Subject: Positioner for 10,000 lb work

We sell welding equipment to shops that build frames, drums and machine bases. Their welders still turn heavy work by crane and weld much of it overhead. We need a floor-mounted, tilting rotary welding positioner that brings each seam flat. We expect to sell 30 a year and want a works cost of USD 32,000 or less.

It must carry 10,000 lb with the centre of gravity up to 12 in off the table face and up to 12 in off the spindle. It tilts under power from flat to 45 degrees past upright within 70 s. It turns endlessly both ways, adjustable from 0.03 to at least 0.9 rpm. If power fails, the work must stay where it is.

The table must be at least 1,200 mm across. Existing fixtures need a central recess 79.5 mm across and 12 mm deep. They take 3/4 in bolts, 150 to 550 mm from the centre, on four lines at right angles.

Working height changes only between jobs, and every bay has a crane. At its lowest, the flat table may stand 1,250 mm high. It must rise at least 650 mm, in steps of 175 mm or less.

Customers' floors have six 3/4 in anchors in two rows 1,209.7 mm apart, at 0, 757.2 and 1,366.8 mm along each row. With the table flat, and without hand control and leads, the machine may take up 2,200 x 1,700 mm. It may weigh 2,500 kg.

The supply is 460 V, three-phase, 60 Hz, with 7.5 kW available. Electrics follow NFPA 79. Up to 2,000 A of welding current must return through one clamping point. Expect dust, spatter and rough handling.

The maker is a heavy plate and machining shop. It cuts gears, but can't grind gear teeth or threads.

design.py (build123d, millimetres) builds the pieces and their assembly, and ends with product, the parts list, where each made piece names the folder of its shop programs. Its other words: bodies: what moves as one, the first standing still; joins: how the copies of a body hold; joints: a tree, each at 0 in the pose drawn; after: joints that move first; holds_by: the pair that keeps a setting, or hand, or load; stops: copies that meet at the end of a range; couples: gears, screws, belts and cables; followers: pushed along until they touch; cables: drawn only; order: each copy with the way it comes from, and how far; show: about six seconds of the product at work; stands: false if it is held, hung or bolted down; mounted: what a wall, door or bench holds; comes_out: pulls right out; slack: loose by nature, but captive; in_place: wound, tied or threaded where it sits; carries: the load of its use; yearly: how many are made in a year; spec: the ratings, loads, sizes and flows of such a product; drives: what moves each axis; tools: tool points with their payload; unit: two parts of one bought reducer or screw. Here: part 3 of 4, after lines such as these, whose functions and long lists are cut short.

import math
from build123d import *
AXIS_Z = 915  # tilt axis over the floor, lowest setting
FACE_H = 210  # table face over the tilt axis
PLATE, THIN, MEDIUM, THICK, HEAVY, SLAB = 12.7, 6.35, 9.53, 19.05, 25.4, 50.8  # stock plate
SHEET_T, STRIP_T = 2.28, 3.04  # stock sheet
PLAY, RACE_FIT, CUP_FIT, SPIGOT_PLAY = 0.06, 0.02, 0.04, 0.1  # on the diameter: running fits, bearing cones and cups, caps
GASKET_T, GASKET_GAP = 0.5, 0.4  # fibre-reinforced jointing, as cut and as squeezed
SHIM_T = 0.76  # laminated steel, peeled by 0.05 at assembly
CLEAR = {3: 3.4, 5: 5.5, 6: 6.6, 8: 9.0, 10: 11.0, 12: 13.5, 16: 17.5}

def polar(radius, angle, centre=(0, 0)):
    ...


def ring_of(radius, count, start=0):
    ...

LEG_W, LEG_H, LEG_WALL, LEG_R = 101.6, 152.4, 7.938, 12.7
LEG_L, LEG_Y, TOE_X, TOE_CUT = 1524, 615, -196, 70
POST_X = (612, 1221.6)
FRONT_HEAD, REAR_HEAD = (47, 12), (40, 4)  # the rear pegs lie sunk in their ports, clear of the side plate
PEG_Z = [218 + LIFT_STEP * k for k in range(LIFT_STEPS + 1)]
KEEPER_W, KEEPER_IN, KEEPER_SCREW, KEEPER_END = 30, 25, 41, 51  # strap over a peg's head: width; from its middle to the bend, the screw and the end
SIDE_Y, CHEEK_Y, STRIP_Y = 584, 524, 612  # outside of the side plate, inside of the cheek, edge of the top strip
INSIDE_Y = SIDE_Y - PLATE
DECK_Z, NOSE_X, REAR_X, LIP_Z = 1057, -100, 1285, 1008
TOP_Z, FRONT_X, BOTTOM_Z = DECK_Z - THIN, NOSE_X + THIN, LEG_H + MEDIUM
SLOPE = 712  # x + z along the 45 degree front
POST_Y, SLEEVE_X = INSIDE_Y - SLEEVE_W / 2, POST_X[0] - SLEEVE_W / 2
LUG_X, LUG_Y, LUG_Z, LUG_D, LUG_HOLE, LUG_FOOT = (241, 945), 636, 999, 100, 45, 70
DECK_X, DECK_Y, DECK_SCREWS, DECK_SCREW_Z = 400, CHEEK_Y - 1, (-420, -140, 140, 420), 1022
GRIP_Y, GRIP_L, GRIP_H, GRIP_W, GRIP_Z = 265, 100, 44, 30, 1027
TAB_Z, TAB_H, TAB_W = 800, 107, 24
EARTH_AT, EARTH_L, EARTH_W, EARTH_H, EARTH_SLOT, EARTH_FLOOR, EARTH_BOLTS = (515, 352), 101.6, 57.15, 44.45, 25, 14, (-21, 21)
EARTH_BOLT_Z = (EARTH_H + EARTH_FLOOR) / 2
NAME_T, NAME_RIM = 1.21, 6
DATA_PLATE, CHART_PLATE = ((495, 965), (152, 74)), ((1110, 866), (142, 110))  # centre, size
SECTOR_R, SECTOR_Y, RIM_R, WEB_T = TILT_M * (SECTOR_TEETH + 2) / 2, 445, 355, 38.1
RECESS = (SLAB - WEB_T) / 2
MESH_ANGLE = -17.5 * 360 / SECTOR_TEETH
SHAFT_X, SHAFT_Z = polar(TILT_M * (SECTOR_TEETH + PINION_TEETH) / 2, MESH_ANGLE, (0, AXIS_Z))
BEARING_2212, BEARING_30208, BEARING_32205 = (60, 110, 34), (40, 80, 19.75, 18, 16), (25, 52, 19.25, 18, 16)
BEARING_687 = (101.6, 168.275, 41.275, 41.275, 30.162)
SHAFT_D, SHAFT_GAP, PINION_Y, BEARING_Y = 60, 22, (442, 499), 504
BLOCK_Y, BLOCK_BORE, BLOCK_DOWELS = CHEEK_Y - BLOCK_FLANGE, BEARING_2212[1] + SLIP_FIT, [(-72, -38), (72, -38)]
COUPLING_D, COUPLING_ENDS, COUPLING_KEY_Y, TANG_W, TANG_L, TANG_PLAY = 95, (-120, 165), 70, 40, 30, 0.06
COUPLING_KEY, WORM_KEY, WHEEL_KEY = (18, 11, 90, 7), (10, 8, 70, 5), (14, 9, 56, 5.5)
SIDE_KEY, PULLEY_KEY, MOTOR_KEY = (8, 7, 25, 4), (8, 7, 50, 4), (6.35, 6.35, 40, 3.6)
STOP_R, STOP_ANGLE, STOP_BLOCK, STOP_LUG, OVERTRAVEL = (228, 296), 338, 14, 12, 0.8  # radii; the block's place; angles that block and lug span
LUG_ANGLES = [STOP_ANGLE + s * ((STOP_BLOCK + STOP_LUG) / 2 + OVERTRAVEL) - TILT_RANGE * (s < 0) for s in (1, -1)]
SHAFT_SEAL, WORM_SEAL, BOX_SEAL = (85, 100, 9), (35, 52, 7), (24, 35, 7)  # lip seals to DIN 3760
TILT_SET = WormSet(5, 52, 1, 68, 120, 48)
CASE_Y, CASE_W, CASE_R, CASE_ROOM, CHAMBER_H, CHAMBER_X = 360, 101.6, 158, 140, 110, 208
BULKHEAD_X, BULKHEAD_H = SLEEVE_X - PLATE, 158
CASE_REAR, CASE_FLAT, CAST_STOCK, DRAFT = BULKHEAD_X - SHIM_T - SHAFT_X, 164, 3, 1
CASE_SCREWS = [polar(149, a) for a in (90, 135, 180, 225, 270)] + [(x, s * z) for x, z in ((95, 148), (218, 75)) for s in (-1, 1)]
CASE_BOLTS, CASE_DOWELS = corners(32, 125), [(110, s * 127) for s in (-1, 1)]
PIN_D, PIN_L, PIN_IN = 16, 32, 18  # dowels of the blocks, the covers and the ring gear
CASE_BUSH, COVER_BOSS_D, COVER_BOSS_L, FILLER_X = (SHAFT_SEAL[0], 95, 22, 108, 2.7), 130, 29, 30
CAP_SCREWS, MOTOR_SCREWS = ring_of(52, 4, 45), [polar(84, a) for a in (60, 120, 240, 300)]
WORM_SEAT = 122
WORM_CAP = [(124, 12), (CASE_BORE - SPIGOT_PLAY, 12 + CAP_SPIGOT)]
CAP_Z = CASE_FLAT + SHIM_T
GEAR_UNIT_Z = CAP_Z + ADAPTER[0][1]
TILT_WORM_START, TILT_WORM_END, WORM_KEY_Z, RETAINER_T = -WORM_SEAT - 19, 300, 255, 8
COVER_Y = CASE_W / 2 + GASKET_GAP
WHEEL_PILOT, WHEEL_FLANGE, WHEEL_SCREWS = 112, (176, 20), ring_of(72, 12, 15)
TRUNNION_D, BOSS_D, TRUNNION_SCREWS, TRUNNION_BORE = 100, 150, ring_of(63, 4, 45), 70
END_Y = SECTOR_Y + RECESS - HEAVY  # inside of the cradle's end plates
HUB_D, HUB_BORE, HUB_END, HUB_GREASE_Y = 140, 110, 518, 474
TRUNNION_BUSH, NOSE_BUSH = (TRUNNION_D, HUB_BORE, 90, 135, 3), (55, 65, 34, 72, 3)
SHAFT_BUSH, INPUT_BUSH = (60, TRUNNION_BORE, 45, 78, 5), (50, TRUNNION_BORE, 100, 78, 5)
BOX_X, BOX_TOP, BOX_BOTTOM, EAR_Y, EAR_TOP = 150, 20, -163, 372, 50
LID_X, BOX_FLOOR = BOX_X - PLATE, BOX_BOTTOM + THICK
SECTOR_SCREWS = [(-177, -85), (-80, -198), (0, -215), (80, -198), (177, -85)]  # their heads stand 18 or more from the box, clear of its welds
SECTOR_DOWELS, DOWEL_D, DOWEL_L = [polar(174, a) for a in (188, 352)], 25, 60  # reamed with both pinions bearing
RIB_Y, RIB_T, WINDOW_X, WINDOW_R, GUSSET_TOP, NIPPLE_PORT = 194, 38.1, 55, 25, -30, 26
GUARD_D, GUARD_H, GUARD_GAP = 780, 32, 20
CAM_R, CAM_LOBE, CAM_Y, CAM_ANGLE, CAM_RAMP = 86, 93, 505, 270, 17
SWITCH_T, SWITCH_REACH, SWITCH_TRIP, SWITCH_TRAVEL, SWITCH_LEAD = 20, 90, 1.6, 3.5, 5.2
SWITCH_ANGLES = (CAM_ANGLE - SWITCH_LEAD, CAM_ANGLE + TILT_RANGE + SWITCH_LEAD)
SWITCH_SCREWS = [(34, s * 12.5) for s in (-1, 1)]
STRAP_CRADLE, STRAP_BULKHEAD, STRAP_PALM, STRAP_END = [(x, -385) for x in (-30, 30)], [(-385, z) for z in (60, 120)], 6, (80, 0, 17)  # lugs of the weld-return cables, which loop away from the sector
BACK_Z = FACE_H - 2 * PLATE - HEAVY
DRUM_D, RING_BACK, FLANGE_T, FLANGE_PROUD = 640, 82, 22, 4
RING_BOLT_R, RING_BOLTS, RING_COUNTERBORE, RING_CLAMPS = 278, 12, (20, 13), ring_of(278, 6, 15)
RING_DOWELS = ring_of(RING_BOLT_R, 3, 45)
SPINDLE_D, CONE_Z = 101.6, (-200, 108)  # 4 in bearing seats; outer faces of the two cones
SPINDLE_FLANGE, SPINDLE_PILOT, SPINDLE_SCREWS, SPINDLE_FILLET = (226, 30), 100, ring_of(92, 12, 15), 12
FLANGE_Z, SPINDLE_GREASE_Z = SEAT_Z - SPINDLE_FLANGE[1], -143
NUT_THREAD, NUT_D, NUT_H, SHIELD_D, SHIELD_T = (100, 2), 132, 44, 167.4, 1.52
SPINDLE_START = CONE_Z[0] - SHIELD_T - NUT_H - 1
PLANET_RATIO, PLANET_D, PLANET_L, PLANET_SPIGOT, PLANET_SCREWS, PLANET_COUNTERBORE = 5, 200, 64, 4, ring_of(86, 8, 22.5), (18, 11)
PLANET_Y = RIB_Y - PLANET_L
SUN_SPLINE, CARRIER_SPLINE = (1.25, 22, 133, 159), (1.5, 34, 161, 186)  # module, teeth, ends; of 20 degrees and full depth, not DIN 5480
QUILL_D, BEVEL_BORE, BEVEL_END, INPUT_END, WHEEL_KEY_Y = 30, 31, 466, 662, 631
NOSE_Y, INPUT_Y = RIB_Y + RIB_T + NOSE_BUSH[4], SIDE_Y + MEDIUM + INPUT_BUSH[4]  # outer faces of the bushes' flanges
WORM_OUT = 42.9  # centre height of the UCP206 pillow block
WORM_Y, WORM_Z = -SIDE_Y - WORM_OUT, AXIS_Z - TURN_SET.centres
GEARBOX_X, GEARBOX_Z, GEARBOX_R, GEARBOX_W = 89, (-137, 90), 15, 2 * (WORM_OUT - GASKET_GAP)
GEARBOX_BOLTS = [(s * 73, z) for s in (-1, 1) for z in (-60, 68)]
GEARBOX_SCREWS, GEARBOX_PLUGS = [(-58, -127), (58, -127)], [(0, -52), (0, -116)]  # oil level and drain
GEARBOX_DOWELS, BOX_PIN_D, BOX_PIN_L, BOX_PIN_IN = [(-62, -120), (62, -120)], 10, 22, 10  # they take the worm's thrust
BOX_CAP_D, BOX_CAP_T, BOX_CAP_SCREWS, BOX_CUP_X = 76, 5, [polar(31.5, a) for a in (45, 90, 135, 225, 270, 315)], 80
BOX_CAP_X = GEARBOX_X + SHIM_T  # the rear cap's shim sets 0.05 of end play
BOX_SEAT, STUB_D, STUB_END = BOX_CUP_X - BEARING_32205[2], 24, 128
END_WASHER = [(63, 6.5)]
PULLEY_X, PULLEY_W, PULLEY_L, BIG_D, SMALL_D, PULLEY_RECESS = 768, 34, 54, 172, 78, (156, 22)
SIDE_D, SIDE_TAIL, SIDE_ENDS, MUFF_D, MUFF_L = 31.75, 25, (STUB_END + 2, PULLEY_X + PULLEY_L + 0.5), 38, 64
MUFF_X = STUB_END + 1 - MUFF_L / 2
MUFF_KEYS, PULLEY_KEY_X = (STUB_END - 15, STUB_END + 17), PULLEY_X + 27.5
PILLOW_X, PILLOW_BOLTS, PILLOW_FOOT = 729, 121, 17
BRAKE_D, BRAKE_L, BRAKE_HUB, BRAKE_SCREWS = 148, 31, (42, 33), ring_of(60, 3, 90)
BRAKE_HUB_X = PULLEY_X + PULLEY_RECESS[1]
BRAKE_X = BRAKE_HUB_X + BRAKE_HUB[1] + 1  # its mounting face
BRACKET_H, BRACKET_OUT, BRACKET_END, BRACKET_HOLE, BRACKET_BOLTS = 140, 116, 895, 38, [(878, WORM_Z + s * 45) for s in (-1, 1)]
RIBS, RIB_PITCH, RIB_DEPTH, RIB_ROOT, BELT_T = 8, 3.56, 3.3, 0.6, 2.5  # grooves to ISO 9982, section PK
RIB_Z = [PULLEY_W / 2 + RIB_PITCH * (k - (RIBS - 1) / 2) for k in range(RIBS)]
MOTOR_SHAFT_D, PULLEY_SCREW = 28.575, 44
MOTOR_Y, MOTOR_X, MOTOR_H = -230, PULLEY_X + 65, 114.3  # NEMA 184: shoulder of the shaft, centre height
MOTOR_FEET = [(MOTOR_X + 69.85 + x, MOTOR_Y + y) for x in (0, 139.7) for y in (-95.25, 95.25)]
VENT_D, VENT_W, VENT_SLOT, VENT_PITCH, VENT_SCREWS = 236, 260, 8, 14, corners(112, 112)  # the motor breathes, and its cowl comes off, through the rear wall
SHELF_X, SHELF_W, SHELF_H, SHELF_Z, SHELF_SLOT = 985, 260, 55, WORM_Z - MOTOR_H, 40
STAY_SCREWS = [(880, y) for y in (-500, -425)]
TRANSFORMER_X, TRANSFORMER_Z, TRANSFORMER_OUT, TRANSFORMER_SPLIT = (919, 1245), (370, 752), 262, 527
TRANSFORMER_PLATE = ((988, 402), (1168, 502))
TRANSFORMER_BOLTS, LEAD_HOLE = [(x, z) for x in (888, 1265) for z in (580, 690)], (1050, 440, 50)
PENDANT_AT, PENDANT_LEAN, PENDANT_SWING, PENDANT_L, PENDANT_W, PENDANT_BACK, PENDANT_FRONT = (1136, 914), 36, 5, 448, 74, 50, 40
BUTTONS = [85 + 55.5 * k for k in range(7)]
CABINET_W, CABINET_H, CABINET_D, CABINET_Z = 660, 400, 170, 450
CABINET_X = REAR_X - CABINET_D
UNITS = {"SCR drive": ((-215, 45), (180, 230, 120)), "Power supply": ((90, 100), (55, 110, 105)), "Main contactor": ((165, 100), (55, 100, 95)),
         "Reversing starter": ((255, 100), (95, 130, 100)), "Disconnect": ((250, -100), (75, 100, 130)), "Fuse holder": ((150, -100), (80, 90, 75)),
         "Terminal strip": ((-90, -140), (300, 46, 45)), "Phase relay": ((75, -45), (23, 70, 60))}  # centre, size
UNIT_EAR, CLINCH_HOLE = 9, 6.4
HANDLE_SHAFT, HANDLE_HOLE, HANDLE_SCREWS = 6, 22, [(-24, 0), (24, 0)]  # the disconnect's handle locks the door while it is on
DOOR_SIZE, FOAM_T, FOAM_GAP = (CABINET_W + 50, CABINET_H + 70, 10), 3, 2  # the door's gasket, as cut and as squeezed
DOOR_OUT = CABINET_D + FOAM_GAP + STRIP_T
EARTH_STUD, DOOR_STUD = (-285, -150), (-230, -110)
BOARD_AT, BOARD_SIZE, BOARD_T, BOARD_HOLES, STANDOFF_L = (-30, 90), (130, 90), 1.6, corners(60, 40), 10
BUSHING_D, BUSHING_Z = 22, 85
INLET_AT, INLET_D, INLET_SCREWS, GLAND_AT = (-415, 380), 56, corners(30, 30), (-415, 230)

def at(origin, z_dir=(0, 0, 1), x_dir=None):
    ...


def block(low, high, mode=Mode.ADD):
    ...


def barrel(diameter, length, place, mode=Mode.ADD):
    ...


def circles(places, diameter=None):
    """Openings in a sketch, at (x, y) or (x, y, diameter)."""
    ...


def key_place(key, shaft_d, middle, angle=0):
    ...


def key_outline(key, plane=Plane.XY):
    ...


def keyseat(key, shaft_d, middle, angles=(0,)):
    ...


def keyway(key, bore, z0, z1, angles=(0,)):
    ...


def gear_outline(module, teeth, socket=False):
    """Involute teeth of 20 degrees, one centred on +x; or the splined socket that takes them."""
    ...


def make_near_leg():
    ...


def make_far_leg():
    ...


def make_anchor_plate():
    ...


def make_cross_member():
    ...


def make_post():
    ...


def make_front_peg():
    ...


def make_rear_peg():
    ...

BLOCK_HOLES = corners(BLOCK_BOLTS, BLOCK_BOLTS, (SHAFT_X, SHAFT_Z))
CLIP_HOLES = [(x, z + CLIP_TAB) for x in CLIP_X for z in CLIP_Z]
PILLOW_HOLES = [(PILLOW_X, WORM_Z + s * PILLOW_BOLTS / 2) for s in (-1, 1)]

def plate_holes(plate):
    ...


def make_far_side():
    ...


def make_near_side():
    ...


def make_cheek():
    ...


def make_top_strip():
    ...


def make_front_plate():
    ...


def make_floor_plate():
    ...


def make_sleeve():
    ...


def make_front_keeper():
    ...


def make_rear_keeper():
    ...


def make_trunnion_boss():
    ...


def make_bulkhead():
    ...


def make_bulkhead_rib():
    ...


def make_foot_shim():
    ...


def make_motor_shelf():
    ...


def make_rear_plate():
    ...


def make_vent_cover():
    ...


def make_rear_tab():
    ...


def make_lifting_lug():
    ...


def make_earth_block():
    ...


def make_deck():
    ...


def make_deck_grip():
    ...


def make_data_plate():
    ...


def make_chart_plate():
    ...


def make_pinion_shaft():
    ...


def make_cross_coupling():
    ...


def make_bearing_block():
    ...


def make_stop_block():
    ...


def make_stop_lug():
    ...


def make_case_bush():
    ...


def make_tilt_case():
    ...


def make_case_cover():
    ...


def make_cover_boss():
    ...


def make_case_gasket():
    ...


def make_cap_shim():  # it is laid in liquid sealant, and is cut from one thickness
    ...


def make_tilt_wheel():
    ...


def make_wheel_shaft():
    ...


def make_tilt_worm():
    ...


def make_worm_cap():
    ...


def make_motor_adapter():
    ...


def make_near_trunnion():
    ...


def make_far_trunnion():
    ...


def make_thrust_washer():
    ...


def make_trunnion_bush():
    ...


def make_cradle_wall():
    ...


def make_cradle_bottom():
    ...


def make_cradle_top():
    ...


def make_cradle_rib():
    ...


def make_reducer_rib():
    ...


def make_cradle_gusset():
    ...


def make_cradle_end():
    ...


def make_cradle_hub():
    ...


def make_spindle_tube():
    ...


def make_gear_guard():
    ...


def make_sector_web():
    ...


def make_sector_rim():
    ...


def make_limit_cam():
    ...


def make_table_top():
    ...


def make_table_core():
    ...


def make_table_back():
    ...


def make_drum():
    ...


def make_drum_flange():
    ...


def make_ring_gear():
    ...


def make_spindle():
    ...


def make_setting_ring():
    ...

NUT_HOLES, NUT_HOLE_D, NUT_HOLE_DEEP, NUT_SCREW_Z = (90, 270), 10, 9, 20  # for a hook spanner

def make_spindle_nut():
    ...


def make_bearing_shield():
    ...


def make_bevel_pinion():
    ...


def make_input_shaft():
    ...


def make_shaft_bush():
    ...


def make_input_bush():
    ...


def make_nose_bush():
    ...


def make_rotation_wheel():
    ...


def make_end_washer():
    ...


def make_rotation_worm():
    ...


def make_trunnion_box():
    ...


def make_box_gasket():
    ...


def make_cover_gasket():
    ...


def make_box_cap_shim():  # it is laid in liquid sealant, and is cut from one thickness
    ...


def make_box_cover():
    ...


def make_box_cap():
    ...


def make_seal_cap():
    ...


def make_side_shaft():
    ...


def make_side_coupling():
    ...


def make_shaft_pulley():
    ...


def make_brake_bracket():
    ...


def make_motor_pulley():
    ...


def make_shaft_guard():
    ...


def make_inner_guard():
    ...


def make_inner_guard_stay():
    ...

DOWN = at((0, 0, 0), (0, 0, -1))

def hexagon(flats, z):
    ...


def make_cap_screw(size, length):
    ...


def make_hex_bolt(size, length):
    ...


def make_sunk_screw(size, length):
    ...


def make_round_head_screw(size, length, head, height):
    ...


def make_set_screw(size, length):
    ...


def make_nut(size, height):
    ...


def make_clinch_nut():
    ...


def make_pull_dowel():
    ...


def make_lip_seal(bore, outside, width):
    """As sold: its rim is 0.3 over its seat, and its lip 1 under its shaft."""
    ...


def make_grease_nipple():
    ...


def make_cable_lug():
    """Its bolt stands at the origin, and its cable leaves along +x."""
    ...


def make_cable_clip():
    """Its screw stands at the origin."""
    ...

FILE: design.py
def make_ring_terminal():
    with BuildPart() as lug:
        barrel(12, 1, (0, 0, 0))
        block((0, -2.5, 0), (12, 2.5, 1))
        barrel(5.6, 9, at((10, 0, 3), (1, 0, 0)))
        Hole(3.2)
    return lug.part


def make_ring(bore, outside, width):
    """A washer, dowel, stud or standoff, standing on z = 0."""
    with BuildPart() as ring:
        barrel(outside, width, (0, 0, 0))
        if bore:
            Hole(bore / 2)
    return ring.part


def make_key(key):
    with BuildPart() as bar:
        extrude(key_outline(key), key[1])
    return bar.part


def raceway(bearing, z):
    bore, outside, width = bearing[:3]
    return outside / 2 - 0.06 * (outside - bore) - 0.24 * (z - width + bearing[4])


def make_bearing_cone(bearing):
    """Inner ring with its rollers; its back face is z = 0."""
    bore, _, width, cone, cup = bearing
    with BuildPart() as ring:
        with BuildSketch(Plane.XZ):
            Polygon((bore / 2, 0), (raceway(bearing, width) - 2, 0), (raceway(bearing, width - cup) - 0.03, width - cup),
                    (raceway(bearing, cone - 1) - 0.03, cone - 1), (bore / 2 + 4, cone), (bore / 2, cone), align=None)
        revolve(axis=Axis.Z)
    return ring.part


def make_bearing_cup(bearing):
    _, outside, width, _, cup = bearing
    with BuildPart() as ring:
        with BuildSketch(Plane.XZ):
            Polygon((raceway(bearing, width - cup), width - cup), (outside / 2, width - cup), (outside / 2, width), (raceway(bearing, width), width), align=None)
        revolve(axis=Axis.Z)
    return ring.part


ROLLER_TRACK = 49  # the sphere that the rollers of a block's bearing run in


def make_block_bearing():
    """Inner ring with its rollers."""
    with BuildPart() as ring:
        barrel(*BEARING_2212[1:], (0, 0, 0))
        with Locations((0, 0, BEARING_2212[2] / 2)):
            Sphere(ROLLER_TRACK - 0.03, mode=Mode.INTERSECT)
        Hole(BEARING_2212[0] / 2)
    return ring.part


def make_block_race():
    with BuildPart() as ring:
        barrel(*BEARING_2212[1:], (0, 0, 0))
        with Locations((0, 0, BEARING_2212[2] / 2)):
            Sphere(ROLLER_TRACK, mode=Mode.SUBTRACT)
    return ring.part


def make_reducer():
    """The housing with its ring gear; z runs outward from the spindle."""
    with BuildPart() as housing:
        barrel(PLANET_D, PLANET_L, (0, 0, PLANET_Y))
        barrel(NOSE_BUSH[1] - SPIGOT_PLAY, PLANET_SPIGOT, (0, 0, RIB_Y))
        barrel(50, PLANET_L + PLANET_SPIGOT, (0, 0, SUN_SPLINE[2] - 1.1), Mode.SUBTRACT)
        barrel(56, PLANET_L, (0, 0, CARRIER_SPLINE[2]), Mode.SUBTRACT)
        barrel(90, CARRIER_SPLINE[3] - CARRIER_SPLINE[2] + 1.2, (0, 0, CARRIER_SPLINE[2] - 0.6), Mode.SUBTRACT)
        with Locations([(x, y, RIB_Y) for x, y in PLANET_SCREWS]):
            Hole(5, 21)
    return housing.part


def make_reducer_hub(spline, diameter, past):
    """The sun's or the carrier's hub, with its splined socket."""
    module, teeth, start, end = spline
    with BuildPart() as hub:
        with BuildSketch(Plane.XY.offset(start - past)):
            Circle(diameter / 2)
            add(gear_outline(module, teeth, socket=True), mode=Mode.SUBTRACT)
        extrude(amount=end - start + 2 * past)
    return hub.part


def make_brake():
    """Magnet body, springs and plates; its mounting face is z = 0."""
    with BuildPart() as brake:
        barrel(BRAKE_D, BRAKE_L, DOWN)
        Hole(BRAKE_HUB[0] / 2 + 0.05)
        with Locations(BRAKE_SCREWS):
            Hole(3, 12)
    return brake.part


def make_brake_hub():
    with BuildPart() as hub:
        barrel(*BRAKE_HUB, (0, 0, 0))
        Hole(SIDE_TAIL / 2)
        keyway(PULLEY_KEY, SIDE_TAIL, 0, BRAKE_HUB[1])
    return hub.part


def motor_frame(diameter, x0, x1, z, fins):
    barrel(diameter - 16, x1 - x0, at((x0, 0, z), (1, 0, 0)))
    for k in range(fins):
        with Locations(at((x0, 0, z), (1, 0, 0)) * Rot(0, 0, 180 * k / fins)):
            Box(diameter, 4, x1 - x0, align=(Align.CENTER, Align.CENTER, Align.MIN))


def make_tilt_motor():
    with BuildPart() as unit:
        with BuildSketch():
            RectangleRounded(180, 176, 25)
        extrude(amount=150)
        barrel(130, 40, at((85, 0, 95), (1, 0, 0)))
        motor_frame(184, 120, 380, 95, 9)
        barrel(184, 150, at((380, 0, 95), (1, 0, 0)))  # brake and fan cowl
        block((170, -140, 45), (280, -70, 145))  # terminal box
        Hole(30)
        with Locations([at((x, y, 0), (0, 0, -1)) for x, y in MOTOR_SCREWS]):
            Hole(4, 19)
    return unit.part


def make_tilt_motor_output():
    with BuildPart() as sleeve:
        barrel(59.9, 146, (0, 0, 2))
        seat = TILT_WORM_END - GEAR_UNIT_Z
        barrel(35, seat, (0, 0, 0), Mode.SUBTRACT)
        keyway(WORM_KEY, 35, 0, seat)
        with Locations((0, 0, 148)):
            CounterBoreHole(CLEAR[12] / 2, 17.5, 148 - seat - RETAINER_T)
    return sleeve.part


def make_rotation_motor():
    with BuildPart() as motor:
        barrel(150, 20, at((3, 0, 0), (1, 0, 0)))
        barrel(214, 330, at((20, 0, 0), (1, 0, 0)))
        barrel(222, 65, at((350, 0, 0), (1, 0, 0)))  # fan cowl over the brush gear
        block((45, -112, -MOTOR_H), (235, 112, 20 - MOTOR_H))
        block((45, -60, -MOTOR_H), (235, 60, -70))
        block((230, -160, -50), (330, -90, 50))  # terminal box
        barrel(40.1, 60, at((0, 0, 0), (1, 0, 0)), Mode.SUBTRACT)
        with Locations([at((x - MOTOR_X, y - MOTOR_Y, -MOTOR_H), (0, 0, -1)) for x, y in MOTOR_FEET]):
            Hole(CLEAR[10] / 2, 20)
    return motor.part


def make_rotation_motor_shaft():
    with BuildPart() as shaft:
        barrel(MOTOR_SHAFT_D, 69.85, DOWN)
        barrel(40, 59.9, (0, 0, 0))
        keyseat(MOTOR_KEY, MOTOR_SHAFT_D, -35)
    return shaft.part


def make_belt():
    """Poly-V belt in the plane of its two pulleys: the large one at the origin, the small one along +y."""
    span = MOTOR_Y - WORM_Y
    lean = math.degrees(math.asin((BIG_D - SMALL_D) / 2 / span))

    def loop(grow, z):
        big, small = BIG_D / 2 + grow, SMALL_D / 2 + grow
        a, b, c, d = polar(big, lean), polar(small, lean, (0, span)), polar(small, 180 - lean, (0, span)), polar(big, 180 - lean)
        edges = [Edge.make_line(a, b), Edge.make_three_point_arc(b, (0, span + small), c), Edge.make_line(c, d), Edge.make_three_point_arc(d, (0, -big), a)]
        return Pos(0, 0, z) * Face(Wire(edges))
    rib, width = 1.4, RIBS * RIB_PITCH
    with BuildPart() as belt:
        extrude(loop(BELT_T, (PULLEY_W - width) / 2), width, dir=(0, 0, 1))
        extrude(loop(0, 0), PULLEY_W, dir=(0, 0, 1), mode=Mode.SUBTRACT)
        for z in RIB_Z:
            extrude(loop(1, z - rib / 2) - loop(-2.1, z - rib / 2), rib, dir=(0, 0, 1))
    return belt.part


def make_pillow_block():
    with BuildPart() as housing:
        with BuildSketch():
            RectangleRounded(48, 165, 14)
            circles([(0, s * PILLOW_BOLTS / 2) for s in (-1, 1)], 14)
        extrude(amount=PILLOW_FOOT)
        with BuildSketch(Plane.YZ):
            with Locations((0, WORM_OUT)):
                Circle(41)
            Polygon((-44, 2), (44, 2), (40, WORM_OUT), (-40, WORM_OUT), align=None)
        extrude(amount=15, both=True)
        barrel(46.1, 60, at((-30, 0, WORM_OUT), (1, 0, 0)), Mode.SUBTRACT)
    return housing.part


def make_pillow_ring():
    with BuildPart() as ring:
        barrel(46, 43, (0, 0, -16))
        Hole(SIDE_D / 2 + 0.01)
        barrel(6, 30, at((0, 0, 21), (1, 0, 0)), Mode.SUBTRACT)
    return ring.part


def make_limit_switch():
    with BuildPart() as switch:
        block((22, -20, 0), (66, 20, SWITCH_T))
        barrel(15, 10, at((14, 0, SWITCH_T / 2), (1, 0, 0)))
        barrel(9.1, 22, at((14, 0, SWITCH_T / 2), (1, 0, 0)), Mode.SUBTRACT)
        with Locations(SWITCH_SCREWS):
            Hole(CLEAR[5] / 2)
    return switch.part


def make_switch_plunger():
    with BuildPart() as plunger:
        barrel(10, 5, (5, 0, SWITCH_T / 2 - 2.5))
        barrel(9, 25, at((7, 0, SWITCH_T / 2), (1, 0, 0)))
    return plunger.part


def make_transformer():
    (x0, x1), (z0, z1), out, split_z = TRANSFORMER_X, TRANSFORMER_Z, TRANSFORMER_OUT, TRANSFORMER_SPLIT
    with BuildPart() as unit:
        block((x0, z0, 0), (x1, z1 - 10, out - 4))
        block((x0 - 2, split_z, 0), (x1 + 2, z1 - 10, out))  # potted core and coil
        fillet(unit.edges().filter_by(Axis.Y).filter_by_position(Axis.Z, out - 5, out), 8)
        block((x0 - 6, z1 - 16, 0), (x1 + 6, z1, out + 6))  # lid
        block((x0 - 2, z0 + 2, out - 30), (x1 + 2, split_z - 4, out - 1))  # wiring cover
        block((*TRANSFORMER_PLATE[0], out - 2), (*TRANSFORMER_PLATE[1], out))  # rating plate
        block((x0 - 50, split_z + 4, 0), (x1 + 38, z1 - 30, 4))  # wall bracket
        for x, s in ((x0, -1), (x1, 1)):
            for z in (z0 + 32, split_z - 20):  # ribs round the knock-outs
                barrel(12, 135, (x, z, 70))
            with Locations((x + s * 14, z1 - 38, 140)):  # lifting ears
                Box(30, 30, 30)
                Box(18, 18, 32, mode=Mode.SUBTRACT)
            for z in (z0 + 45, split_z + 45):  # cover screws
                barrel(13, 5, (x - s * 18, z, out - 1))
        with Locations([(x, z, 4) for x, z in TRANSFORMER_BOLTS]):
            Hole(CLEAR[12] / 2, 4)
    return unit.part


def make_pendant():
    """Its top is z = 0, and its controls face -y."""
    half = PENDANT_W / 2
    with BuildPart() as pendant:
        with BuildSketch(Plane.XY.offset(-14)) as section:
            with Locations((0, -PENDANT_FRONT)):
                Rectangle(PENDANT_W, PENDANT_FRONT + PENDANT_BACK, align=(Align.CENTER, Align.MIN))
            fillet(section.vertices().group_by(Axis.Y)[-1], 26)
            fillet(section.vertices().group_by(Axis.Y)[0], 6)
        extrude(amount=14 - PENDANT_L)
        with BuildSketch(Plane.XY.offset(-6)), Locations((0, 5)):
            RectangleRounded(PENDANT_W + 8, PENDANT_FRONT + PENDANT_BACK + 10, 16)
        extrude(amount=-36, taper=4)
        for first, last in ((0, 0), (1, 2), (3, 4), (5, 6)):
            block((7 - half, -PENDANT_FRONT - 1, -BUTTONS[last] - 24), (half - 7, 14 - PENDANT_FRONT, 24 - BUTTONS[first]), Mode.SUBTRACT)
    return pendant.part


def make_pendant_cap():
    with BuildPart() as cap:
        with BuildSketch(), Locations((0, 2)):
            RectangleRounded(PENDANT_W + 6, PENDANT_FRONT + PENDANT_BACK + 4, 14)
        extrude(amount=-6)
        barrel(38, 14, (0, 0, 0))
        block((PENDANT_W / 2 - 6, -PENDANT_FRONT - 22, -4), (PENDANT_W / 2, -PENDANT_FRONT + 14, 0))  # hanger
    return cap.part


def make_pendant_sleeve():
    with BuildPart() as sleeve:
        with Locations((0, 0, 14)):
            Cone(17, 11, 90, align=(Align.CENTER, Align.CENTER, Align.MIN))
        for k in range(6):
            barrel(35 - 1.6 * k, 5, (0, 0, 22 + 12 * k))
    return sleeve.part


def make_pendant_button():
    with BuildPart() as button:
        barrel(36, 12, (0, 0, 0))
        barrel(28, 4, (0, 0, 8), Mode.SUBTRACT)
        barrel(25, 6, (0, 0, 8))
    return button.part


def make_pendant_stop():
    """Mushroom head of the latching emergency stop."""
    with BuildPart() as stop:
        barrel(28, 17, (0, 0, 0))
        barrel(40, 12, (0, 0, 16))
        fillet(stop.edges().group_by(Axis.Z)[-1], 5)
    return stop.part


def make_pendant_knob():
    with BuildPart() as knob:
        barrel(34, 7, (0, 0, 0))
        barrel(22, 26, (0, 0, 0))
        fillet(knob.edges().group_by(Axis.Z)[-1], 3)
    return knob.part


SHACKLE_PIN, SHACKLE_BAR, SHACKLE_JAW, SHACKLE_BOW, SHACKLE_DROP = 32, 29.5, 46, 74, 87  # 1-1/8 in screw-pin anchor shackle
SHACKLE_OUT = SHACKLE_JAW / 2 + SHACKLE_BAR


def make_shackle():
    leg, bow = (SHACKLE_JAW + SHACKLE_BAR) / 2, (SHACKLE_BOW + SHACKLE_BAR) / 2
    with BuildPart() as shackle:
        with BuildLine(Plane.XZ) as path:
            waist = polar(bow, 30, (0, -SHACKLE_DROP))
            Spline((leg, -22), waist, tangents=((0, -1), polar(1, -60)))
            ThreePointArc(waist, (0, -SHACKLE_DROP - bow), (-waist[0], waist[1]))
            Spline((-waist[0], waist[1]), (-leg, -22), tangents=(polar(1, 60), (0, 1)))
        with BuildSketch(Plane.XY.offset(-22)), Locations((leg, 0)):
            Circle(SHACKLE_BAR / 2 - 0.5)
        sweep(path=path.line)
        with BuildSketch(Plane.XY), Locations([(s * leg, 25) for s in (-1, 1)]):
            RectangleRounded(SHACKLE_BAR, 17, 6)
        revolve(axis=Axis.X)
        for s in (-1, 1):
            barrel(50, SHACKLE_BAR - 2, at((s * (SHACKLE_JAW / 2 + 1), 0, 0), (s, 0, 0)))
        barrel(SHACKLE_PIN, 2 * SHACKLE_OUT, at((0, 0, 0), (1, 0, 0)), Mode.SUBTRACT)
        barrel(SHACKLE_PIN + 1, 2 * SHACKLE_OUT, at((0, 0, 0), (-1, 0, 0)), Mode.SUBTRACT)
    return shackle.part


def make_shackle_pin():
    with BuildPart() as pin:
        barrel(SHACKLE_PIN, 2 * SHACKLE_OUT, at((-SHACKLE_OUT, 0, 0), (1, 0, 0)))
        barrel(48, 9, at((-SHACKLE_OUT, 0, 0), (-1, 0, 0)))
        with Locations(at((-SHACKLE_OUT - 25, 0, 0), (0, 1, 0))):
            Cylinder(20, 15)
            Hole(7)
    return pin.part


def make_panel_unit(name):
    width, height, depth = UNITS[name][1]
    with BuildPart() as unit:
        Box(width, height, depth, align=(Align.CENTER, Align.CENTER, Align.MIN))
        for s in (-1, 1):  # terminal shelves
            with Locations((0, s * height / 2, depth)):
                Box(width, 0.3 * height, 0.5 * depth, mode=Mode.SUBTRACT)
        Box(20, height + 4 * UNIT_EAR, 3, align=(Align.CENTER, Align.CENTER, Align.MIN))
        with Locations([(0, s * (height / 2 + UNIT_EAR), 3) for s in (-1, 1)]):
            Hole(CLEAR[5] / 2, 3)
        if name == "Disconnect":
            Box(HANDLE_SHAFT, HANDLE_SHAFT, DOOR_OUT + 12, align=(Align.CENTER, Align.CENTER, Align.MIN))
    return unit.part


def make_disconnect_handle():
    with BuildPart() as handle:
        with BuildSketch():
            RectangleRounded(66, 66, 6)
        extrude(amount=12)
        barrel(50, 20, (0, 0, 0))
        block((-5, -22, 20), (5, 22, 40))
        Box(HANDLE_SHAFT + 0.2, HANDLE_SHAFT + 0.2, 32, mode=Mode.SUBTRACT)
        with Locations([at((x, y, 0), (0, 0, -1)) for x, y in HANDLE_SCREWS]):
            Hole(2.5, 9)
    return handle.part


def make_cable_bushing(hole, length):
    with BuildPart() as bushing:
        barrel(hole + 4, 1.5, (0, 0, 0))
        barrel(hole + 0.1, length, DOWN)
        Hole(hole / 2 - 2.5)
    return bushing.part


def make_power_inlet():
    with BuildPart() as inlet:
        with BuildSketch():
            RectangleRounded(76, 76, 6)
            circles(INLET_SCREWS, CLEAR[5])
        extrude(amount=6)
        barrel(INLET_D, 75, (0, 0, -30))
        barrel(INLET_D - 7, 37, (0, 0, 8), Mode.SUBTRACT)
        for x, y in ring_of(13, 4, 45):
            barrel(6, 28, (x, y, 8))
    return inlet.part


def make_cable_gland():
    with BuildPart() as gland:
        extrude(hexagon(30, 0), 5)
        barrel(29, 28, (0, 0, 0))
        barrel(25, 9, DOWN)
        Hole(8)
    return gland.part


# ---------------------------------------------------------------- places
BOTH = (-1, 1)  # near side, far side
X, Y, Z = (1, 0, 0), (0, 1, 0), (0, 0, 1)
MX, MY, MZ = (-1, 0, 0), (0, -1, 0), (0, 0, -1)


def flat(y, x=0, z=0):
    """A plate drawn in x and z, its thickness toward the near side."""
    return at((x, y, z), MY)


def outward(s, y, x=0, z=AXIS_Z, way=1):
    """On side s, pointing out of the machine (or into it); its y is up."""
    return at((x, s * y, z), (0, s * way, 0), (-s * way, 0, 0))


def lean(angle):
    return math.cos(math.radians(angle)), 0, math.sin(math.radians(angle))


def on(place, spots, z=0, down=False):
    return [place * Pos(x, y, z) * (DOWN if down else Pos()) for x, y, *_ in spots]


def radial(place, radius, z, angle=0):
    return place * at((*polar(radius, angle), z), (*polar(1, angle), 0), Z)


def key_top(key, shaft_d):
    return shaft_d / 2 - key[3] + key[1]


CRADLE, NEAR, REAR = Pos(0, 0, AXIS_Z), flat(-SIDE_Y), at((REAR_X, 0, 0), X)
CROSS = {s: at((SHAFT_X, 0, SHAFT_Z), (0, s, 0), lean(180 + MESH_ANGLE)) for s in BOTH}
CASE = flat(CASE_Y, SHAFT_X, SHAFT_Z)
CASE_COVERS = [at((SHAFT_X, CASE_Y + s * COVER_Y, SHAFT_Z), (0, s, 0)) for s in BOTH]
WORM_AXIS = Pos(SHAFT_X + TILT_SET.centres, CASE_Y, SHAFT_Z)
WORM_PHASE = 180 - TILT_SET.teeth * (180 + MESH_ANGLE)  # a wheel tooth stands in the groove
WORM = WORM_AXIS * Rot(0, 0, WORM_PHASE)
BEVEL = at((0, 0, AXIS_Z), MY, Z)
BLOCKS = [outward(s, BLOCK_Y, SHAFT_X, SHAFT_Z) for s in BOTH]
REDUCER_RIB = outward(-1, RIB_Y)
STRAP_LUGS = [at((x, y, AXIS_Z + BOX_BOTTOM), MZ, Y) for x, y in STRAP_CRADLE] + [at((BULKHEAD_X, y, SHAFT_Z + z), MX, Y) for y, z in STRAP_BULKHEAD]

NIPPLES = [*(Pos(0, s * HUB_GREASE_Y, AXIS_Z + HUB_D / 2) for s in BOTH), CRADLE * Pos(0, -RIB_Y - RIB_T / 2, BOX_FLOOR) * DOWN, CRADLE * Pos(0, 0, SPINDLE_START) * DOWN]
GEARBOX = flat(WORM_Y, 0, AXIS_Z)
BOX_CAPS = [at((s * BOX_CAP_X, WORM_Y, WORM_Z), (-s, 0, 0), Z) for s in BOTH]
SIDE, MOTOR = at((0, WORM_Y, WORM_Z), X, Z), at((0, MOTOR_Y, WORM_Z), X, Z)
EARTH = at((EARTH_AT[0], -SIDE_Y, EARTH_AT[1]), MY, lean(-45))
SWITCHES = [at((x, CHEEK_Y, z), MY, lean(a)) for a in SWITCH_ANGLES for x, z in [polar(SWITCH_REACH, a, (0, AXIS_Z))]]
CAM = at((0, CAM_Y + PLATE, AXIS_Z), MY, lean(CAM_ANGLE))
NUT_AT = at((0, 0, AXIS_Z + CONE_Z[0] - SHIELD_T - NUT_H))
SPINDLE_BEARINGS = [at((0, 0, AXIS_Z + CONE_Z[1]), MZ), at((0, 0, AXIS_Z + CONE_Z[0]))]
WORM_BEARINGS = [WORM_AXIS * at((0, 0, s * WORM_SEAT), (0, 0, s)) for s in BOTH]
BOX_BEARINGS = [SIDE * at((0, 0, s * BOX_SEAT), (0, 0, s)) for s in BOTH]
CABINET = at((CABINET_X, 0, CABINET_Z), X)
DOOR, VENT = REAR * Pos(0, CABINET_Z, FOAM_GAP), REAR * Pos(MOTOR_Y, WORM_Z)
STUDS = [(CABINET * Pos(*EARTH_STUD) * Rot(0, 0, 90), SHEET_T), (CABINET * Pos(*DOOR_STUD, DOOR_OUT) * DOWN, STRIP_T)]  # place, sheet
PLUGS = [*on(GEARBOX, GEARBOX_PLUGS, WORM_OUT + THIN), CASE * at((FILLER_X, CASE_FLAT, 0), Y), WORM_AXIS * Pos(0, 0, -CAP_Z - WORM_CAP[0][1]) * DOWN]
SQUEEZED = Pos(0, 0, -(GASKET_T + GASKET_GAP) / 2)  # a gasket under a cover's face
SHACKLE_Z, SHACKLE_LEAN = LUG_Z - (LUG_HOLE - SHACKLE_PIN) / 2, 8.5
SHACKLES = [Pos(LUG_X[1], -LUG_Y, SHACKLE_Z), Pos(LUG_X[1], LUG_Y, SHACKLE_Z) * Rot(180 + SHACKLE_LEAN, 0, 0)]
LID_EDGE = (-SIDE_Y - TRANSFORMER_OUT - 6, TRANSFORMER_Z[1])  # the pendant's back leans on it
PENDANT_Y = LID_EDGE[0] + (PENDANT_AT[1] - LID_EDGE[1]) * math.tan(math.radians(PENDANT_LEAN)) - PENDANT_BACK / math.cos(math.radians(PENDANT_LEAN))
PENDANT = Pos(PENDANT_AT[0], PENDANT_Y, PENDANT_AT[1]) * Rot(-PENDANT_LEAN, 0, 0) * Rot(0, PENDANT_SWING, 0)
CONTROLS = [PENDANT * at((0, 14 - PENDANT_FRONT, -z), MY) for z in BUTTONS]

if __name__ == "__main__":
    post, sleeve, cheek, strip, boss, lug = make_post(), make_sleeve(), make_cheek(), make_top_strip(), make_trunnion_boss(), make_lifting_lug()
    cross_member, front_peg, rear_peg, grip = make_cross_member(), make_front_peg(), make_rear_peg(), make_deck_grip()
    anchor_plate, front_keeper, rear_keeper = make_anchor_plate(), make_front_keeper(), make_rear_keeper()
    pinion_shaft, bearing_block, stop_lug, case_cover = make_pinion_shaft(), make_bearing_block(), make_stop_lug(), make_case_cover()
    inner_ring, outer_ring = make_block_bearing(), make_block_race()
    wall, end, hub, web, rim = make_cradle_wall(), make_cradle_end(), make_cradle_hub(), make_sector_web(), make_sector_rim()
    cable_lug, trunnion_bush, thrust_washer, switch, plunger = make_cable_lug(), make_trunnion_bush(), make_thrust_washer(), make_limit_switch(), make_switch_plunger()
    cones = {b: make_bearing_cone(b) for b in (BEARING_30208, BEARING_32205, BEARING_687)}
    cups = {b: make_bearing_cup(b) for b in cones}
    keys = {k: make_key(k) for k in (COUPLING_KEY, WHEEL_KEY, WORM_KEY, PULLEY_KEY, SIDE_KEY, MOTOR_KEY)}
    cap = {s: make_cap_screw(*s) for s in ((5, 10), (5, 12), (5, 30), (8, 25), (8, 35), (10, 45), (12, 30), (12, 45), (12, 55), (12, 65), (16, 65))}
    bolt = {s: make_hex_bolt(*s) for s in ((6, 12), (6, 16), (8, 10), (8, 16), (8, 25), (10, 20), (10, 40), (10, 45), (10, 110), (12, 16), (12, 20), (12, 25), (12, 30), (16, 35))}
    grub = {s: make_set_screw(*s) for s in ((6, 6), (6, 8), (6, 16), (10, 12), (10, 16))}
    sunk_screw, button_screw, pan_screw = make_sunk_screw(8, 25), make_round_head_screw(5, 16, 9.5, 2.75), make_round_head_screw(3, 6, 5.6, 2.4)
    shaft_seal, dowel, washer, standoff = make_lip_seal(*SHAFT_SEAL), make_pull_dowel(), make_ring(10.5, 20, 2), make_ring(3, 4.2, STANDOFF_L)
    bulkhead_rib, case_bush, case_gasket, cap_shim, box_cap_shim = make_bulkhead_rib(), make_case_bush(), make_case_gasket(), make_cap_shim(), make_box_cap_shim()
    cover_boss, pin, box_pin, stud, plug_washer = make_cover_boss(), make_ring(0, PIN_D, PIN_L), make_ring(0, BOX_PIN_D, BOX_PIN_L), make_ring(0, 6, 16), make_ring(8.4, 16, 1.6)
    lock_washer = make_ring(6.4, 11, 0.7)
    nipple, clip, ring_terminal, clinch_nut, motor_nut, stud_nut = make_grease_nipple(), make_cable_clip(), make_ring_terminal(), make_clinch_nut(), make_nut(10, 8.4), make_nut(6, 5.2)
    shackle, shackle_pin, button, knob, bushing = make_shackle(), make_shackle_pin(), make_pendant_button(), make_pendant_knob(), make_cable_bushing(BUSHING_D, 7)
    assembly = Compound(children=[
        Pos(0, -LEG_Y, LEG_H / 2) * make_near_leg(),  # Near leg-1
        Pos(0, LEG_Y, LEG_H / 2) * make_far_leg(),  # Far leg-1
        *[Pos(x, 0, LEG_H / 2) * Rot(0, 0, 90) * cross_member for x in POST_X],  # Cross member
        *[Pos(POST_X[1], s * LEG_Y, LEG_WALL) * Rot(0, 0, 90 * (1 + s)) * anchor_plate for s in BOTH],  # Anchor plate
        *[Pos(x, s * POST_Y) * post for x in POST_X for s in BOTH],  # Post
        *[outward(s, SIDE_Y + FRONT_HEAD[1], POST_X[0], PEG_Z[-1], -1) * front_peg for s in BOTH],  # Front peg
        *[outward(s, INSIDE_Y + REAR_HEAD[1], POST_X[1], PEG_Z[-1], -1) * rear_peg for s in BOTH],  # Rear peg
        *[outward(s, SIDE_Y, POST_X[0], PEG_Z[0]) * Rot(0, 0, 90) * front_keeper for s in BOTH],  # Front keeper
        *[outward(s, SIDE_Y, POST_X[1], PEG_Z[0]) * Rot(0, 0, 90) * rear_keeper for s in BOTH],  # Rear keeper
        *[outward(s, SIDE_Y + STRIP_T, x, PEG_Z[0] + t * KEEPER_SCREW) * bolt[6, 12] for s in BOTH for x in POST_X for t in BOTH],  # Keeper screw

        Pos(0, 0, LEG_H) * make_floor_plate(),  # Floor plate-1
        flat(-INSIDE_Y) * make_near_side(),  # Near side-1
        flat(SIDE_Y) * make_far_side(),  # Far side-1
        *[Pos(x, s * POST_Y) * sleeve for x in POST_X for s in BOTH],  # Sleeve
        at((FRONT_X, 0, SLOPE - FRONT_X), lean(45), lean(-45)) * make_front_plate(),  # Front plate-1
        *[flat(y) * cheek for y in (-CHEEK_Y, CHEEK_Y + PLATE)],  # Cheek
        at((0, CHEEK_Y, AXIS_Z), MY, lean(STOP_ANGLE)) * make_stop_block(),  # Stop block-1
        *[outward(s, CHEEK_Y) * boss for s in BOTH],  # Trunnion boss
        *[Pos(0, y) * strip for y in (-STRIP_Y, CHEEK_Y)],  # Top strip
        at((BULKHEAD_X, 0, SHAFT_Z), X) * make_bulkhead(),  # Bulkhead-1
        *[Pos(SLEEVE_X, 0, SHAFT_Z + z) * bulkhead_rib for z in (-BULKHEAD_H, BULKHEAD_H - PLATE)],  # Bulkhead rib
        Pos(SHELF_X, 0, SHELF_Z) * make_motor_shelf(),  # Motor shelf-1
        REAR * Pos(0, 0, -MEDIUM) * make_rear_plate(),  # Rear plate-1
        VENT * make_vent_cover(),  # Vent cover-1
        *[p * bolt[6, 12] for p in on(VENT, VENT_SCREWS, SHEET_T)],  # Vent screw
        flat(THIN - SIDE_Y, REAR_X, TAB_Z) * make_rear_tab(),  # Rear tab-1
        *[at((x - s * HEAVY / 2, s * LUG_Y, LUG_Z), (s, 0, 0), (0, s, 0)) * lug for x in LUG_X for s in BOTH],  # Lifting lug
        EARTH * make_earth_block(),  # Earth block-1
        *[EARTH * at((x, 45 - EARTH_SLOT / 2, EARTH_BOLT_Z), Y) * bolt[10, 45] for x in EARTH_BOLTS],  # Earth bolt
        Pos() * make_deck(),  # Deck-1
        *[Pos(REAR_X + THIN, s * GRIP_Y, GRIP_Z) * grip for s in BOTH],  # Deck grip
        *[p * bolt[8, 16] for p in on(REAR, [(y, DECK_SCREW_Z) for y in DECK_SCREWS], THIN)],  # Deck screw
        NEAR * Pos(*DATA_PLATE[0]) * make_data_plate(),  # Data plate-1
        NEAR * Pos(*CHART_PLATE[0]) * make_chart_plate(),  # Chart plate-1
        *[p * pan_screw for p in on(NEAR, plate_holes(DATA_PLATE) + plate_holes(CHART_PLATE), NAME_T)],  # Plate screw
        *[p * shackle for p in SHACKLES],  # Shackle
        *[p * shackle_pin for p in SHACKLES],  # Shackle pin

        *[p * bearing_block for p in BLOCKS],  # Bearing block
        *[p * pin for place in BLOCKS for p in on(place, BLOCK_DOWELS)],  # Block dowel
        *[CROSS[s] * Pos(0, 0, BEARING_Y) * inner_ring for s in BOTH],  # Block bearing
        *[CROSS[s] * Pos(0, 0, BEARING_Y) * outer_ring for s in BOTH],  # Block race
        *[outward(s, CHEEK_Y + PLATE, x, z) * cap[12, 30] for s in BOTH for x, z in BLOCK_HOLES],  # Block screw
        *[CROSS[s] * pinion_shaft for s in BOTH],  # Pinion shaft
        CROSS[1] * make_cross_coupling(),  # Cross coupling-1
        *[CROSS[s] * key_place(COUPLING_KEY, SHAFT_D, COUPLING_KEY_Y, a) * keys[COUPLING_KEY] for s in BOTH for a in (0, 180)],  # Coupling key
        *[radial(CROSS[s], key_top(COUPLING_KEY, SHAFT_D) + 12, COUPLING_KEY_Y) * grub[10, 12] for s in BOTH],  # Coupling screw
        CROSS[1] * Pos(0, 0, CASE_Y) * make_wheel_shaft(),  # Wheel shaft-1
        CROSS[1] * Pos(0, 0, CASE_Y) * make_tilt_wheel(),  # Tilt wheel-1
        *[p * cap[12, 65] for p in on(CROSS[1], WHEEL_SCREWS, CASE_Y - TILT_SET.face / 2, True)],  # Wheel screw
        CASE * make_tilt_case(),  # Tilt case-1
        *[p * case_cover for p in CASE_COVERS],  # Case cover
        *[p * cover_boss for p in CASE_COVERS],  # Cover boss
        *[p * SQUEEZED * case_gasket for p in CASE_COVERS],  # Case gasket
        *[p * Pos(0, 0, -CASE_BUSH[4]) * case_bush for p in CASE_COVERS],  # Case bush
        *[p * Pos(0, 0, COVER_BOSS_L - SHAFT_SEAL[2]) * shaft_seal for p in CASE_COVERS],  # Shaft seal
        *[p * pin for cover in CASE_COVERS for p in on(cover, CASE_DOWELS, -GASKET_GAP - PIN_IN)],  # Case dowel
        *[p * bolt[8, 25] for cover in CASE_COVERS for p in on(cover, CASE_SCREWS, PLATE)],  # Case screw
        at((BULKHEAD_X - SHIM_T, CASE_Y, SHAFT_Z), X) * make_foot_shim(),  # Foot shim-1
        *[at((SLEEVE_X, CASE_Y + y, SHAFT_Z + z), X) * bolt[16, 35] for y, z in CASE_BOLTS],  # Case bolt
        WORM * make_tilt_worm(),  # Tilt worm-1
        *[p * cones[BEARING_30208] for p in WORM_BEARINGS],  # Worm cone
        *[p * cups[BEARING_30208] for p in WORM_BEARINGS],  # Worm cup
        *[WORM_AXIS * at((0, 0, s * CASE_FLAT), (0, 0, s)) * cap_shim for s in BOTH],  # Cap shim
        WORM_AXIS * Pos(0, 0, -CAP_Z - WORM_CAP[0][1]) * make_worm_cap(),  # Worm cap-1
        *[p * bolt[8, 25] for p in on(WORM_AXIS, CAP_SCREWS, -CAP_Z - WORM_CAP[0][1], True)],  # Worm cap screw
        WORM_AXIS * Pos(0, 0, GEAR_UNIT_Z) * DOWN * make_motor_adapter(),  # Motor adapter-1
        WORM_AXIS * Pos(0, 0, GEAR_UNIT_Z - WORM_SEAL[2]) * make_lip_seal(*WORM_SEAL),  # Worm seal-1
        *[p * cap[8, 25] for p in on(WORM_AXIS, CAP_SCREWS, GEAR_UNIT_Z - 9)],  # Adapter screw
        WORM * key_place(WORM_KEY, 35, WORM_KEY_Z) * keys[WORM_KEY],  # Worm key-1
        WORM_AXIS * Pos(0, 0, GEAR_UNIT_Z) * make_tilt_motor(),  # Tilt motor-1
        WORM * Pos(0, 0, GEAR_UNIT_Z) * make_tilt_motor_output(),  # Tilt motor output-1
        WORM * Pos(0, 0, TILT_WORM_END + RETAINER_T) * bolt[12, 25],  # Retaining bolt-1
        *[p * cap[8, 35] for p in on(WORM_AXIS, MOTOR_SCREWS, CAP_Z, True)],  # Tilt motor bolt
        *[p * switch for p in SWITCHES],  # Limit switch
        *[p * Pos(x, 0) * plunger for p, x in zip(SWITCHES, (SWITCH_TRIP, 0))],  # Switch plunger
        *[p * cap[5, 30] for place in SWITCHES for p in on(place, SWITCH_SCREWS, SWITCH_T)],  # Switch screw
        *[p * clip for p in on(flat(CHEEK_Y), CLIP_HOLES)],  # Cable clip
        *[p * cap[5, 12] for p in on(flat(CHEEK_Y), CLIP_HOLES, 2)],  # Clip screw
        *[p * nipple for p in NIPPLES],  # Grease nipple
        *[p * cable_lug for p in STRAP_LUGS],  # Cable lug
        *[p * Pos(0, 0, STRAP_PALM) * bolt[12, 20] for p in STRAP_LUGS],  # Lug bolt

        CRADLE * Pos(0, 0, BOX_BOTTOM) * make_cradle_bottom(),  # Cradle bottom-1
        CRADLE * Pos(0, 0, BOX_TOP - PLATE) * make_cradle_top(),  # Cradle top-1
        *[at((x, 0, AXIS_Z), X) * wall for x in (-BOX_X, LID_X)],  # Cradle wall
        REDUCER_RIB * make_reducer_rib(),  # Reducer rib-1
        outward(1, RIB_Y) * make_cradle_rib(),  # Cradle rib-1
        at((-PLATE / 2, 0, AXIS_Z), X) * make_cradle_gusset(),  # Cradle gusset-1
        *[outward(s, END_Y) * end for s in BOTH],  # Cradle end
        *[outward(s, END_Y) * hub for s in BOTH],  # Cradle hub
        CRADLE * make_spindle_tube(),  # Spindle tube-1
        CRADLE * Pos(0, 0, BOX_TOP) * Rot(0, 0, GUARD_GAP / 2 - 90) * make_gear_guard(),  # Gear guard-1
        *[outward(s, HUB_END + TRUNNION_BUSH[4], way=-1) * trunnion_bush for s in BOTH],  # Trunnion bush
        *[outward(s, CHEEK_Y, way=-1) * thrust_washer for s in BOTH],  # Thrust washer
        at((0, -NOSE_Y, AXIS_Z), Y, MZ) * make_nose_bush(),  # Nose bush-1
        *[outward(s, SECTOR_Y + RECESS) * web for s in BOTH],  # Sector web
        *[outward(s, SECTOR_Y) * rim for s in BOTH],  # Sector rim
        *[at((0, SECTOR_Y + RECESS + WEB_T + THICK, AXIS_Z), MY, lean(a)) * stop_lug for a in LUG_ANGLES],  # Stop lug
        *[p * dowel for s in BOTH for p in on(outward(s, END_Y), SECTOR_DOWELS, HEAVY + WEB_T)],  # Sector dowel
        *[p * cap[12, 45] for s in BOTH for p in on(outward(s, END_Y), SECTOR_SCREWS, 0, True)],  # Sector screw
        CAM * make_limit_cam(),  # Limit cam-1
        radial(CAM, HUB_D / 2 + 16, PLATE / 2, 180) * grub[6, 16],  # Cam screw-1
        outward(-1, SIDE_Y + MEDIUM, way=-1) * make_near_trunnion(),  # Near trunnion-1
        outward(1, SIDE_Y + MEDIUM, way=-1) * make_far_trunnion(),  # Far trunnion-1
        *[p * sunk_screw for s in BOTH for p in on(outward(s, SIDE_Y + MEDIUM), TRUNNION_SCREWS)],  # Trunnion screw

        CRADLE * Pos(0, 0, FACE_H - PLATE) * make_table_top(),  # Table top-1
        CRADLE * Pos(0, 0, BACK_Z + PLATE) * make_table_core(),  # Table core-1
        CRADLE * Pos(0, 0, BACK_Z) * make_table_back(),  # Table back-1
        CRADLE * Pos(0, 0, RING_BACK + FLANGE_PROUD) * make_drum(),  # Drum-1
        CRADLE * Pos(0, 0, RING_BACK) * make_drum_flange(),  # Drum flange-1
        CRADLE * make_ring_gear(),  # Ring gear-1
        *[p * cap[12, 55] for p in on(CRADLE, ring_of(RING_BOLT_R, RING_BOLTS), RING_BACK - SLAB + RING_COUNTERBORE[1], True)],  # Ring screw
        *[p * pin for p in on(CRADLE, RING_DOWELS, RING_BACK + PIN_IN - PIN_L)],  # Ring dowel
        CRADLE * make_spindle(),  # Spindle-1
        *[p * cap[16, 65] for p in on(CRADLE, SPINDLE_SCREWS, FLANGE_Z, True)],  # Spindle screw
        CRADLE * make_setting_ring(),  # Setting ring-1
        *[p * cones[BEARING_687] for p in SPINDLE_BEARINGS],  # Spindle cone
        *[p * cups[BEARING_687] for p in SPINDLE_BEARINGS],  # Spindle cup
        NUT_AT * Pos(0, 0, NUT_H) * make_bearing_shield(),  # Bearing shield-1
        NUT_AT * make_spindle_nut(),  # Spindle nut-1
        radial(NUT_AT, NUT_THREAD[0] / 2 + 16, NUT_SCREW_Z, 180) * grub[10, 16],  # Nut screw-1

        BEVEL * make_bevel_pinion(),  # Bevel pinion-1
        BEVEL * Pos(0, 0, END_Y - SHAFT_BUSH[4]) * make_shaft_bush(),  # Shaft bush-1
        BEVEL * make_reducer(),  # Reducer-1
        BEVEL * make_reducer_hub(SUN_SPLINE, 49.9, 1),  # Reducer sun-1
        BEVEL * make_reducer_hub(CARRIER_SPLINE, 89.9, 0.5),  # Reducer carrier-1
        *[p * cap[10, 45] for p in on(REDUCER_RIB, PLANET_SCREWS, RIB_T - PLANET_COUNTERBORE[1])],  # Reducer screw
        BEVEL * make_input_shaft(),  # Input shaft-1
        at((0, -INPUT_Y, AXIS_Z), Y, MZ) * make_input_bush(),  # Input bush-1
        *[BEVEL * key_place(WHEEL_KEY, INPUT_BUSH[0], WHEEL_KEY_Y, a) * keys[WHEEL_KEY] for a in (0, 180)],  # Wheel key
        BEVEL * Pos(0, 0, -WORM_Y) * make_rotation_wheel(),  # Rotation wheel-1
        BEVEL * Pos(0, 0, INPUT_END) * make_end_washer(),  # End washer-1
        BEVEL * Pos(0, 0, INPUT_END + END_WASHER[0][1]) * sunk_screw,  # End screw-1
        GEARBOX * make_trunnion_box(),  # Trunnion box-1
        GEARBOX * Pos(0, 0, -GEARBOX_W / 2) * SQUEEZED * make_box_gasket(),  # Box gasket-1
        *[p * box_pin for p in on(GEARBOX, GEARBOX_DOWELS, BOX_PIN_IN - BOX_PIN_L - GEARBOX_W / 2)],  # Box dowel
        GEARBOX * Pos(0, 0, WORM_OUT) * make_box_cover(),  # Box cover-1
        GEARBOX * Pos(0, 0, WORM_OUT) * SQUEEZED * make_cover_gasket(),  # Cover gasket-1
        *[p * bolt[10, 110] for p in on(GEARBOX, GEARBOX_BOLTS, WORM_OUT + THIN)],  # Box bolt
        *[p * bolt[6, 16] for p in on(GEARBOX, GEARBOX_SCREWS, WORM_OUT + THIN)],  # Box screw
        *[p * plug_washer for p in PLUGS],  # Plug washer
        *[p * Pos(0, 0, 1.6) * bolt[8, 10] for p in PLUGS],  # Oil plug
        SIDE * make_rotation_worm(),  # Rotation worm-1
        *[p * cones[BEARING_32205] for p in BOX_BEARINGS],  # Box cone
        *[p * cups[BEARING_32205] for p in BOX_BEARINGS],  # Box cup
        *[p * Pos(0, 0, BOX_CAP_T) * box_cap_shim for p in BOX_CAPS],  # Box cap shim
        BOX_CAPS[0] * make_box_cap(),  # Box cap-1
        BOX_CAPS[1] * make_seal_cap(),  # Seal cap-1
        BOX_CAPS[1] * make_lip_seal(*BOX_SEAL),  # Box seal-1
        *[p * button_screw for place in BOX_CAPS for p in on(place, BOX_CAP_SCREWS, 0, True)],  # Box cap screw
        SIDE * make_side_shaft(),  # Side shaft-1
        SIDE * Pos(0, 0, MUFF_X) * make_side_coupling(),  # Side coupling-1
        *[SIDE * key_place(SIDE_KEY, STUB_D, x) * keys[SIDE_KEY] for x in MUFF_KEYS],  # Side key
        SIDE * key_place(PULLEY_KEY, SIDE_TAIL, PULLEY_KEY_X) * keys[PULLEY_KEY],  # Pulley key-1
        *[p * grub[6, 6] for p in (radial(SIDE, STUB_D / 2 + 6, MUFF_KEYS[1], 180), radial(SIDE, SIDE_D / 2 + 6, PILLOW_X + 21))],  # Shaft screw
        NEAR * Pos(PILLOW_X, WORM_Z) * make_pillow_block(),  # Pillow block-1
        SIDE * Pos(0, 0, PILLOW_X) * make_pillow_ring(),  # Pillow ring-1
        *[p * bolt[12, 30] for p in on(NEAR, PILLOW_HOLES, PILLOW_FOOT)],  # Pillow bolt
        SIDE * Pos(0, 0, PULLEY_X) * make_shaft_pulley(),  # Shaft pulley-1
        SIDE * Pos(0, 0, BRAKE_X) * make_brake(),  # Brake-1
        SIDE * Pos(0, 0, BRAKE_HUB_X) * make_brake_hub(),  # Brake hub-1
        SIDE * Pos(0, 0, BRAKE_HUB_X + BRAKE_HUB[1]) * make_ring(10.5, 30, 2.5),  # Hub washer-1
        SIDE * Pos(0, 0, BRAKE_HUB_X + BRAKE_HUB[1] + 2.5) * bolt[10, 20],  # Hub bolt-1
        Pos(0, 0, WORM_Z) * make_brake_bracket(),  # Brake bracket-1
        *[p * bolt[6, 16] for p in on(SIDE, BRAKE_SCREWS, BRAKE_X + THIN)],  # Brake screw
        *[p * bolt[8, 16] for p in on(NEAR, BRACKET_BOLTS, -PLATE - THIN, True)],  # Bracket bolt
        Pos(MOTOR_X, MOTOR_Y, WORM_Z) * make_rotation_motor(),  # Rotation motor-1
        MOTOR * Pos(0, 0, MOTOR_X) * make_rotation_motor_shaft(),  # Rotation motor shaft-1
        MOTOR * key_place(MOTOR_KEY, MOTOR_SHAFT_D, MOTOR_X - 35) * keys[MOTOR_KEY],  # Motor key-1
        MOTOR * Pos(0, 0, PULLEY_X) * make_motor_pulley(),  # Motor pulley-1
        radial(MOTOR, key_top(MOTOR_KEY, MOTOR_SHAFT_D) + 8, PULLEY_X + PULLEY_SCREW) * grub[6, 8],  # Motor pulley screw-1
        *[p * washer for p in on(Pos(), MOTOR_FEET, SHELF_Z - THIN, True)],  # Motor washer
        *[p * bolt[10, 40] for p in on(Pos(), MOTOR_FEET, SHELF_Z - THIN - 2, True)],  # Motor bolt
        *[p * motor_nut for p in on(Pos(), MOTOR_FEET, SHELF_Z + 20)],  # Motor nut
        at((PULLEY_X, WORM_Y, WORM_Z), X, MZ) * make_belt(),  # Belt-1
        Pos() * make_inner_guard(),  # Inner guard-1
        Pos() * make_inner_guard_stay(),  # Inner guard stay-1
        *[p * bolt[6, 12] for p in on(Pos(), STAY_SCREWS, SHELF_Z + SHEET_T)],  # Inner guard screw
        NEAR * Pos(0, WORM_Z) * make_shaft_guard(),  # Shaft guard-1
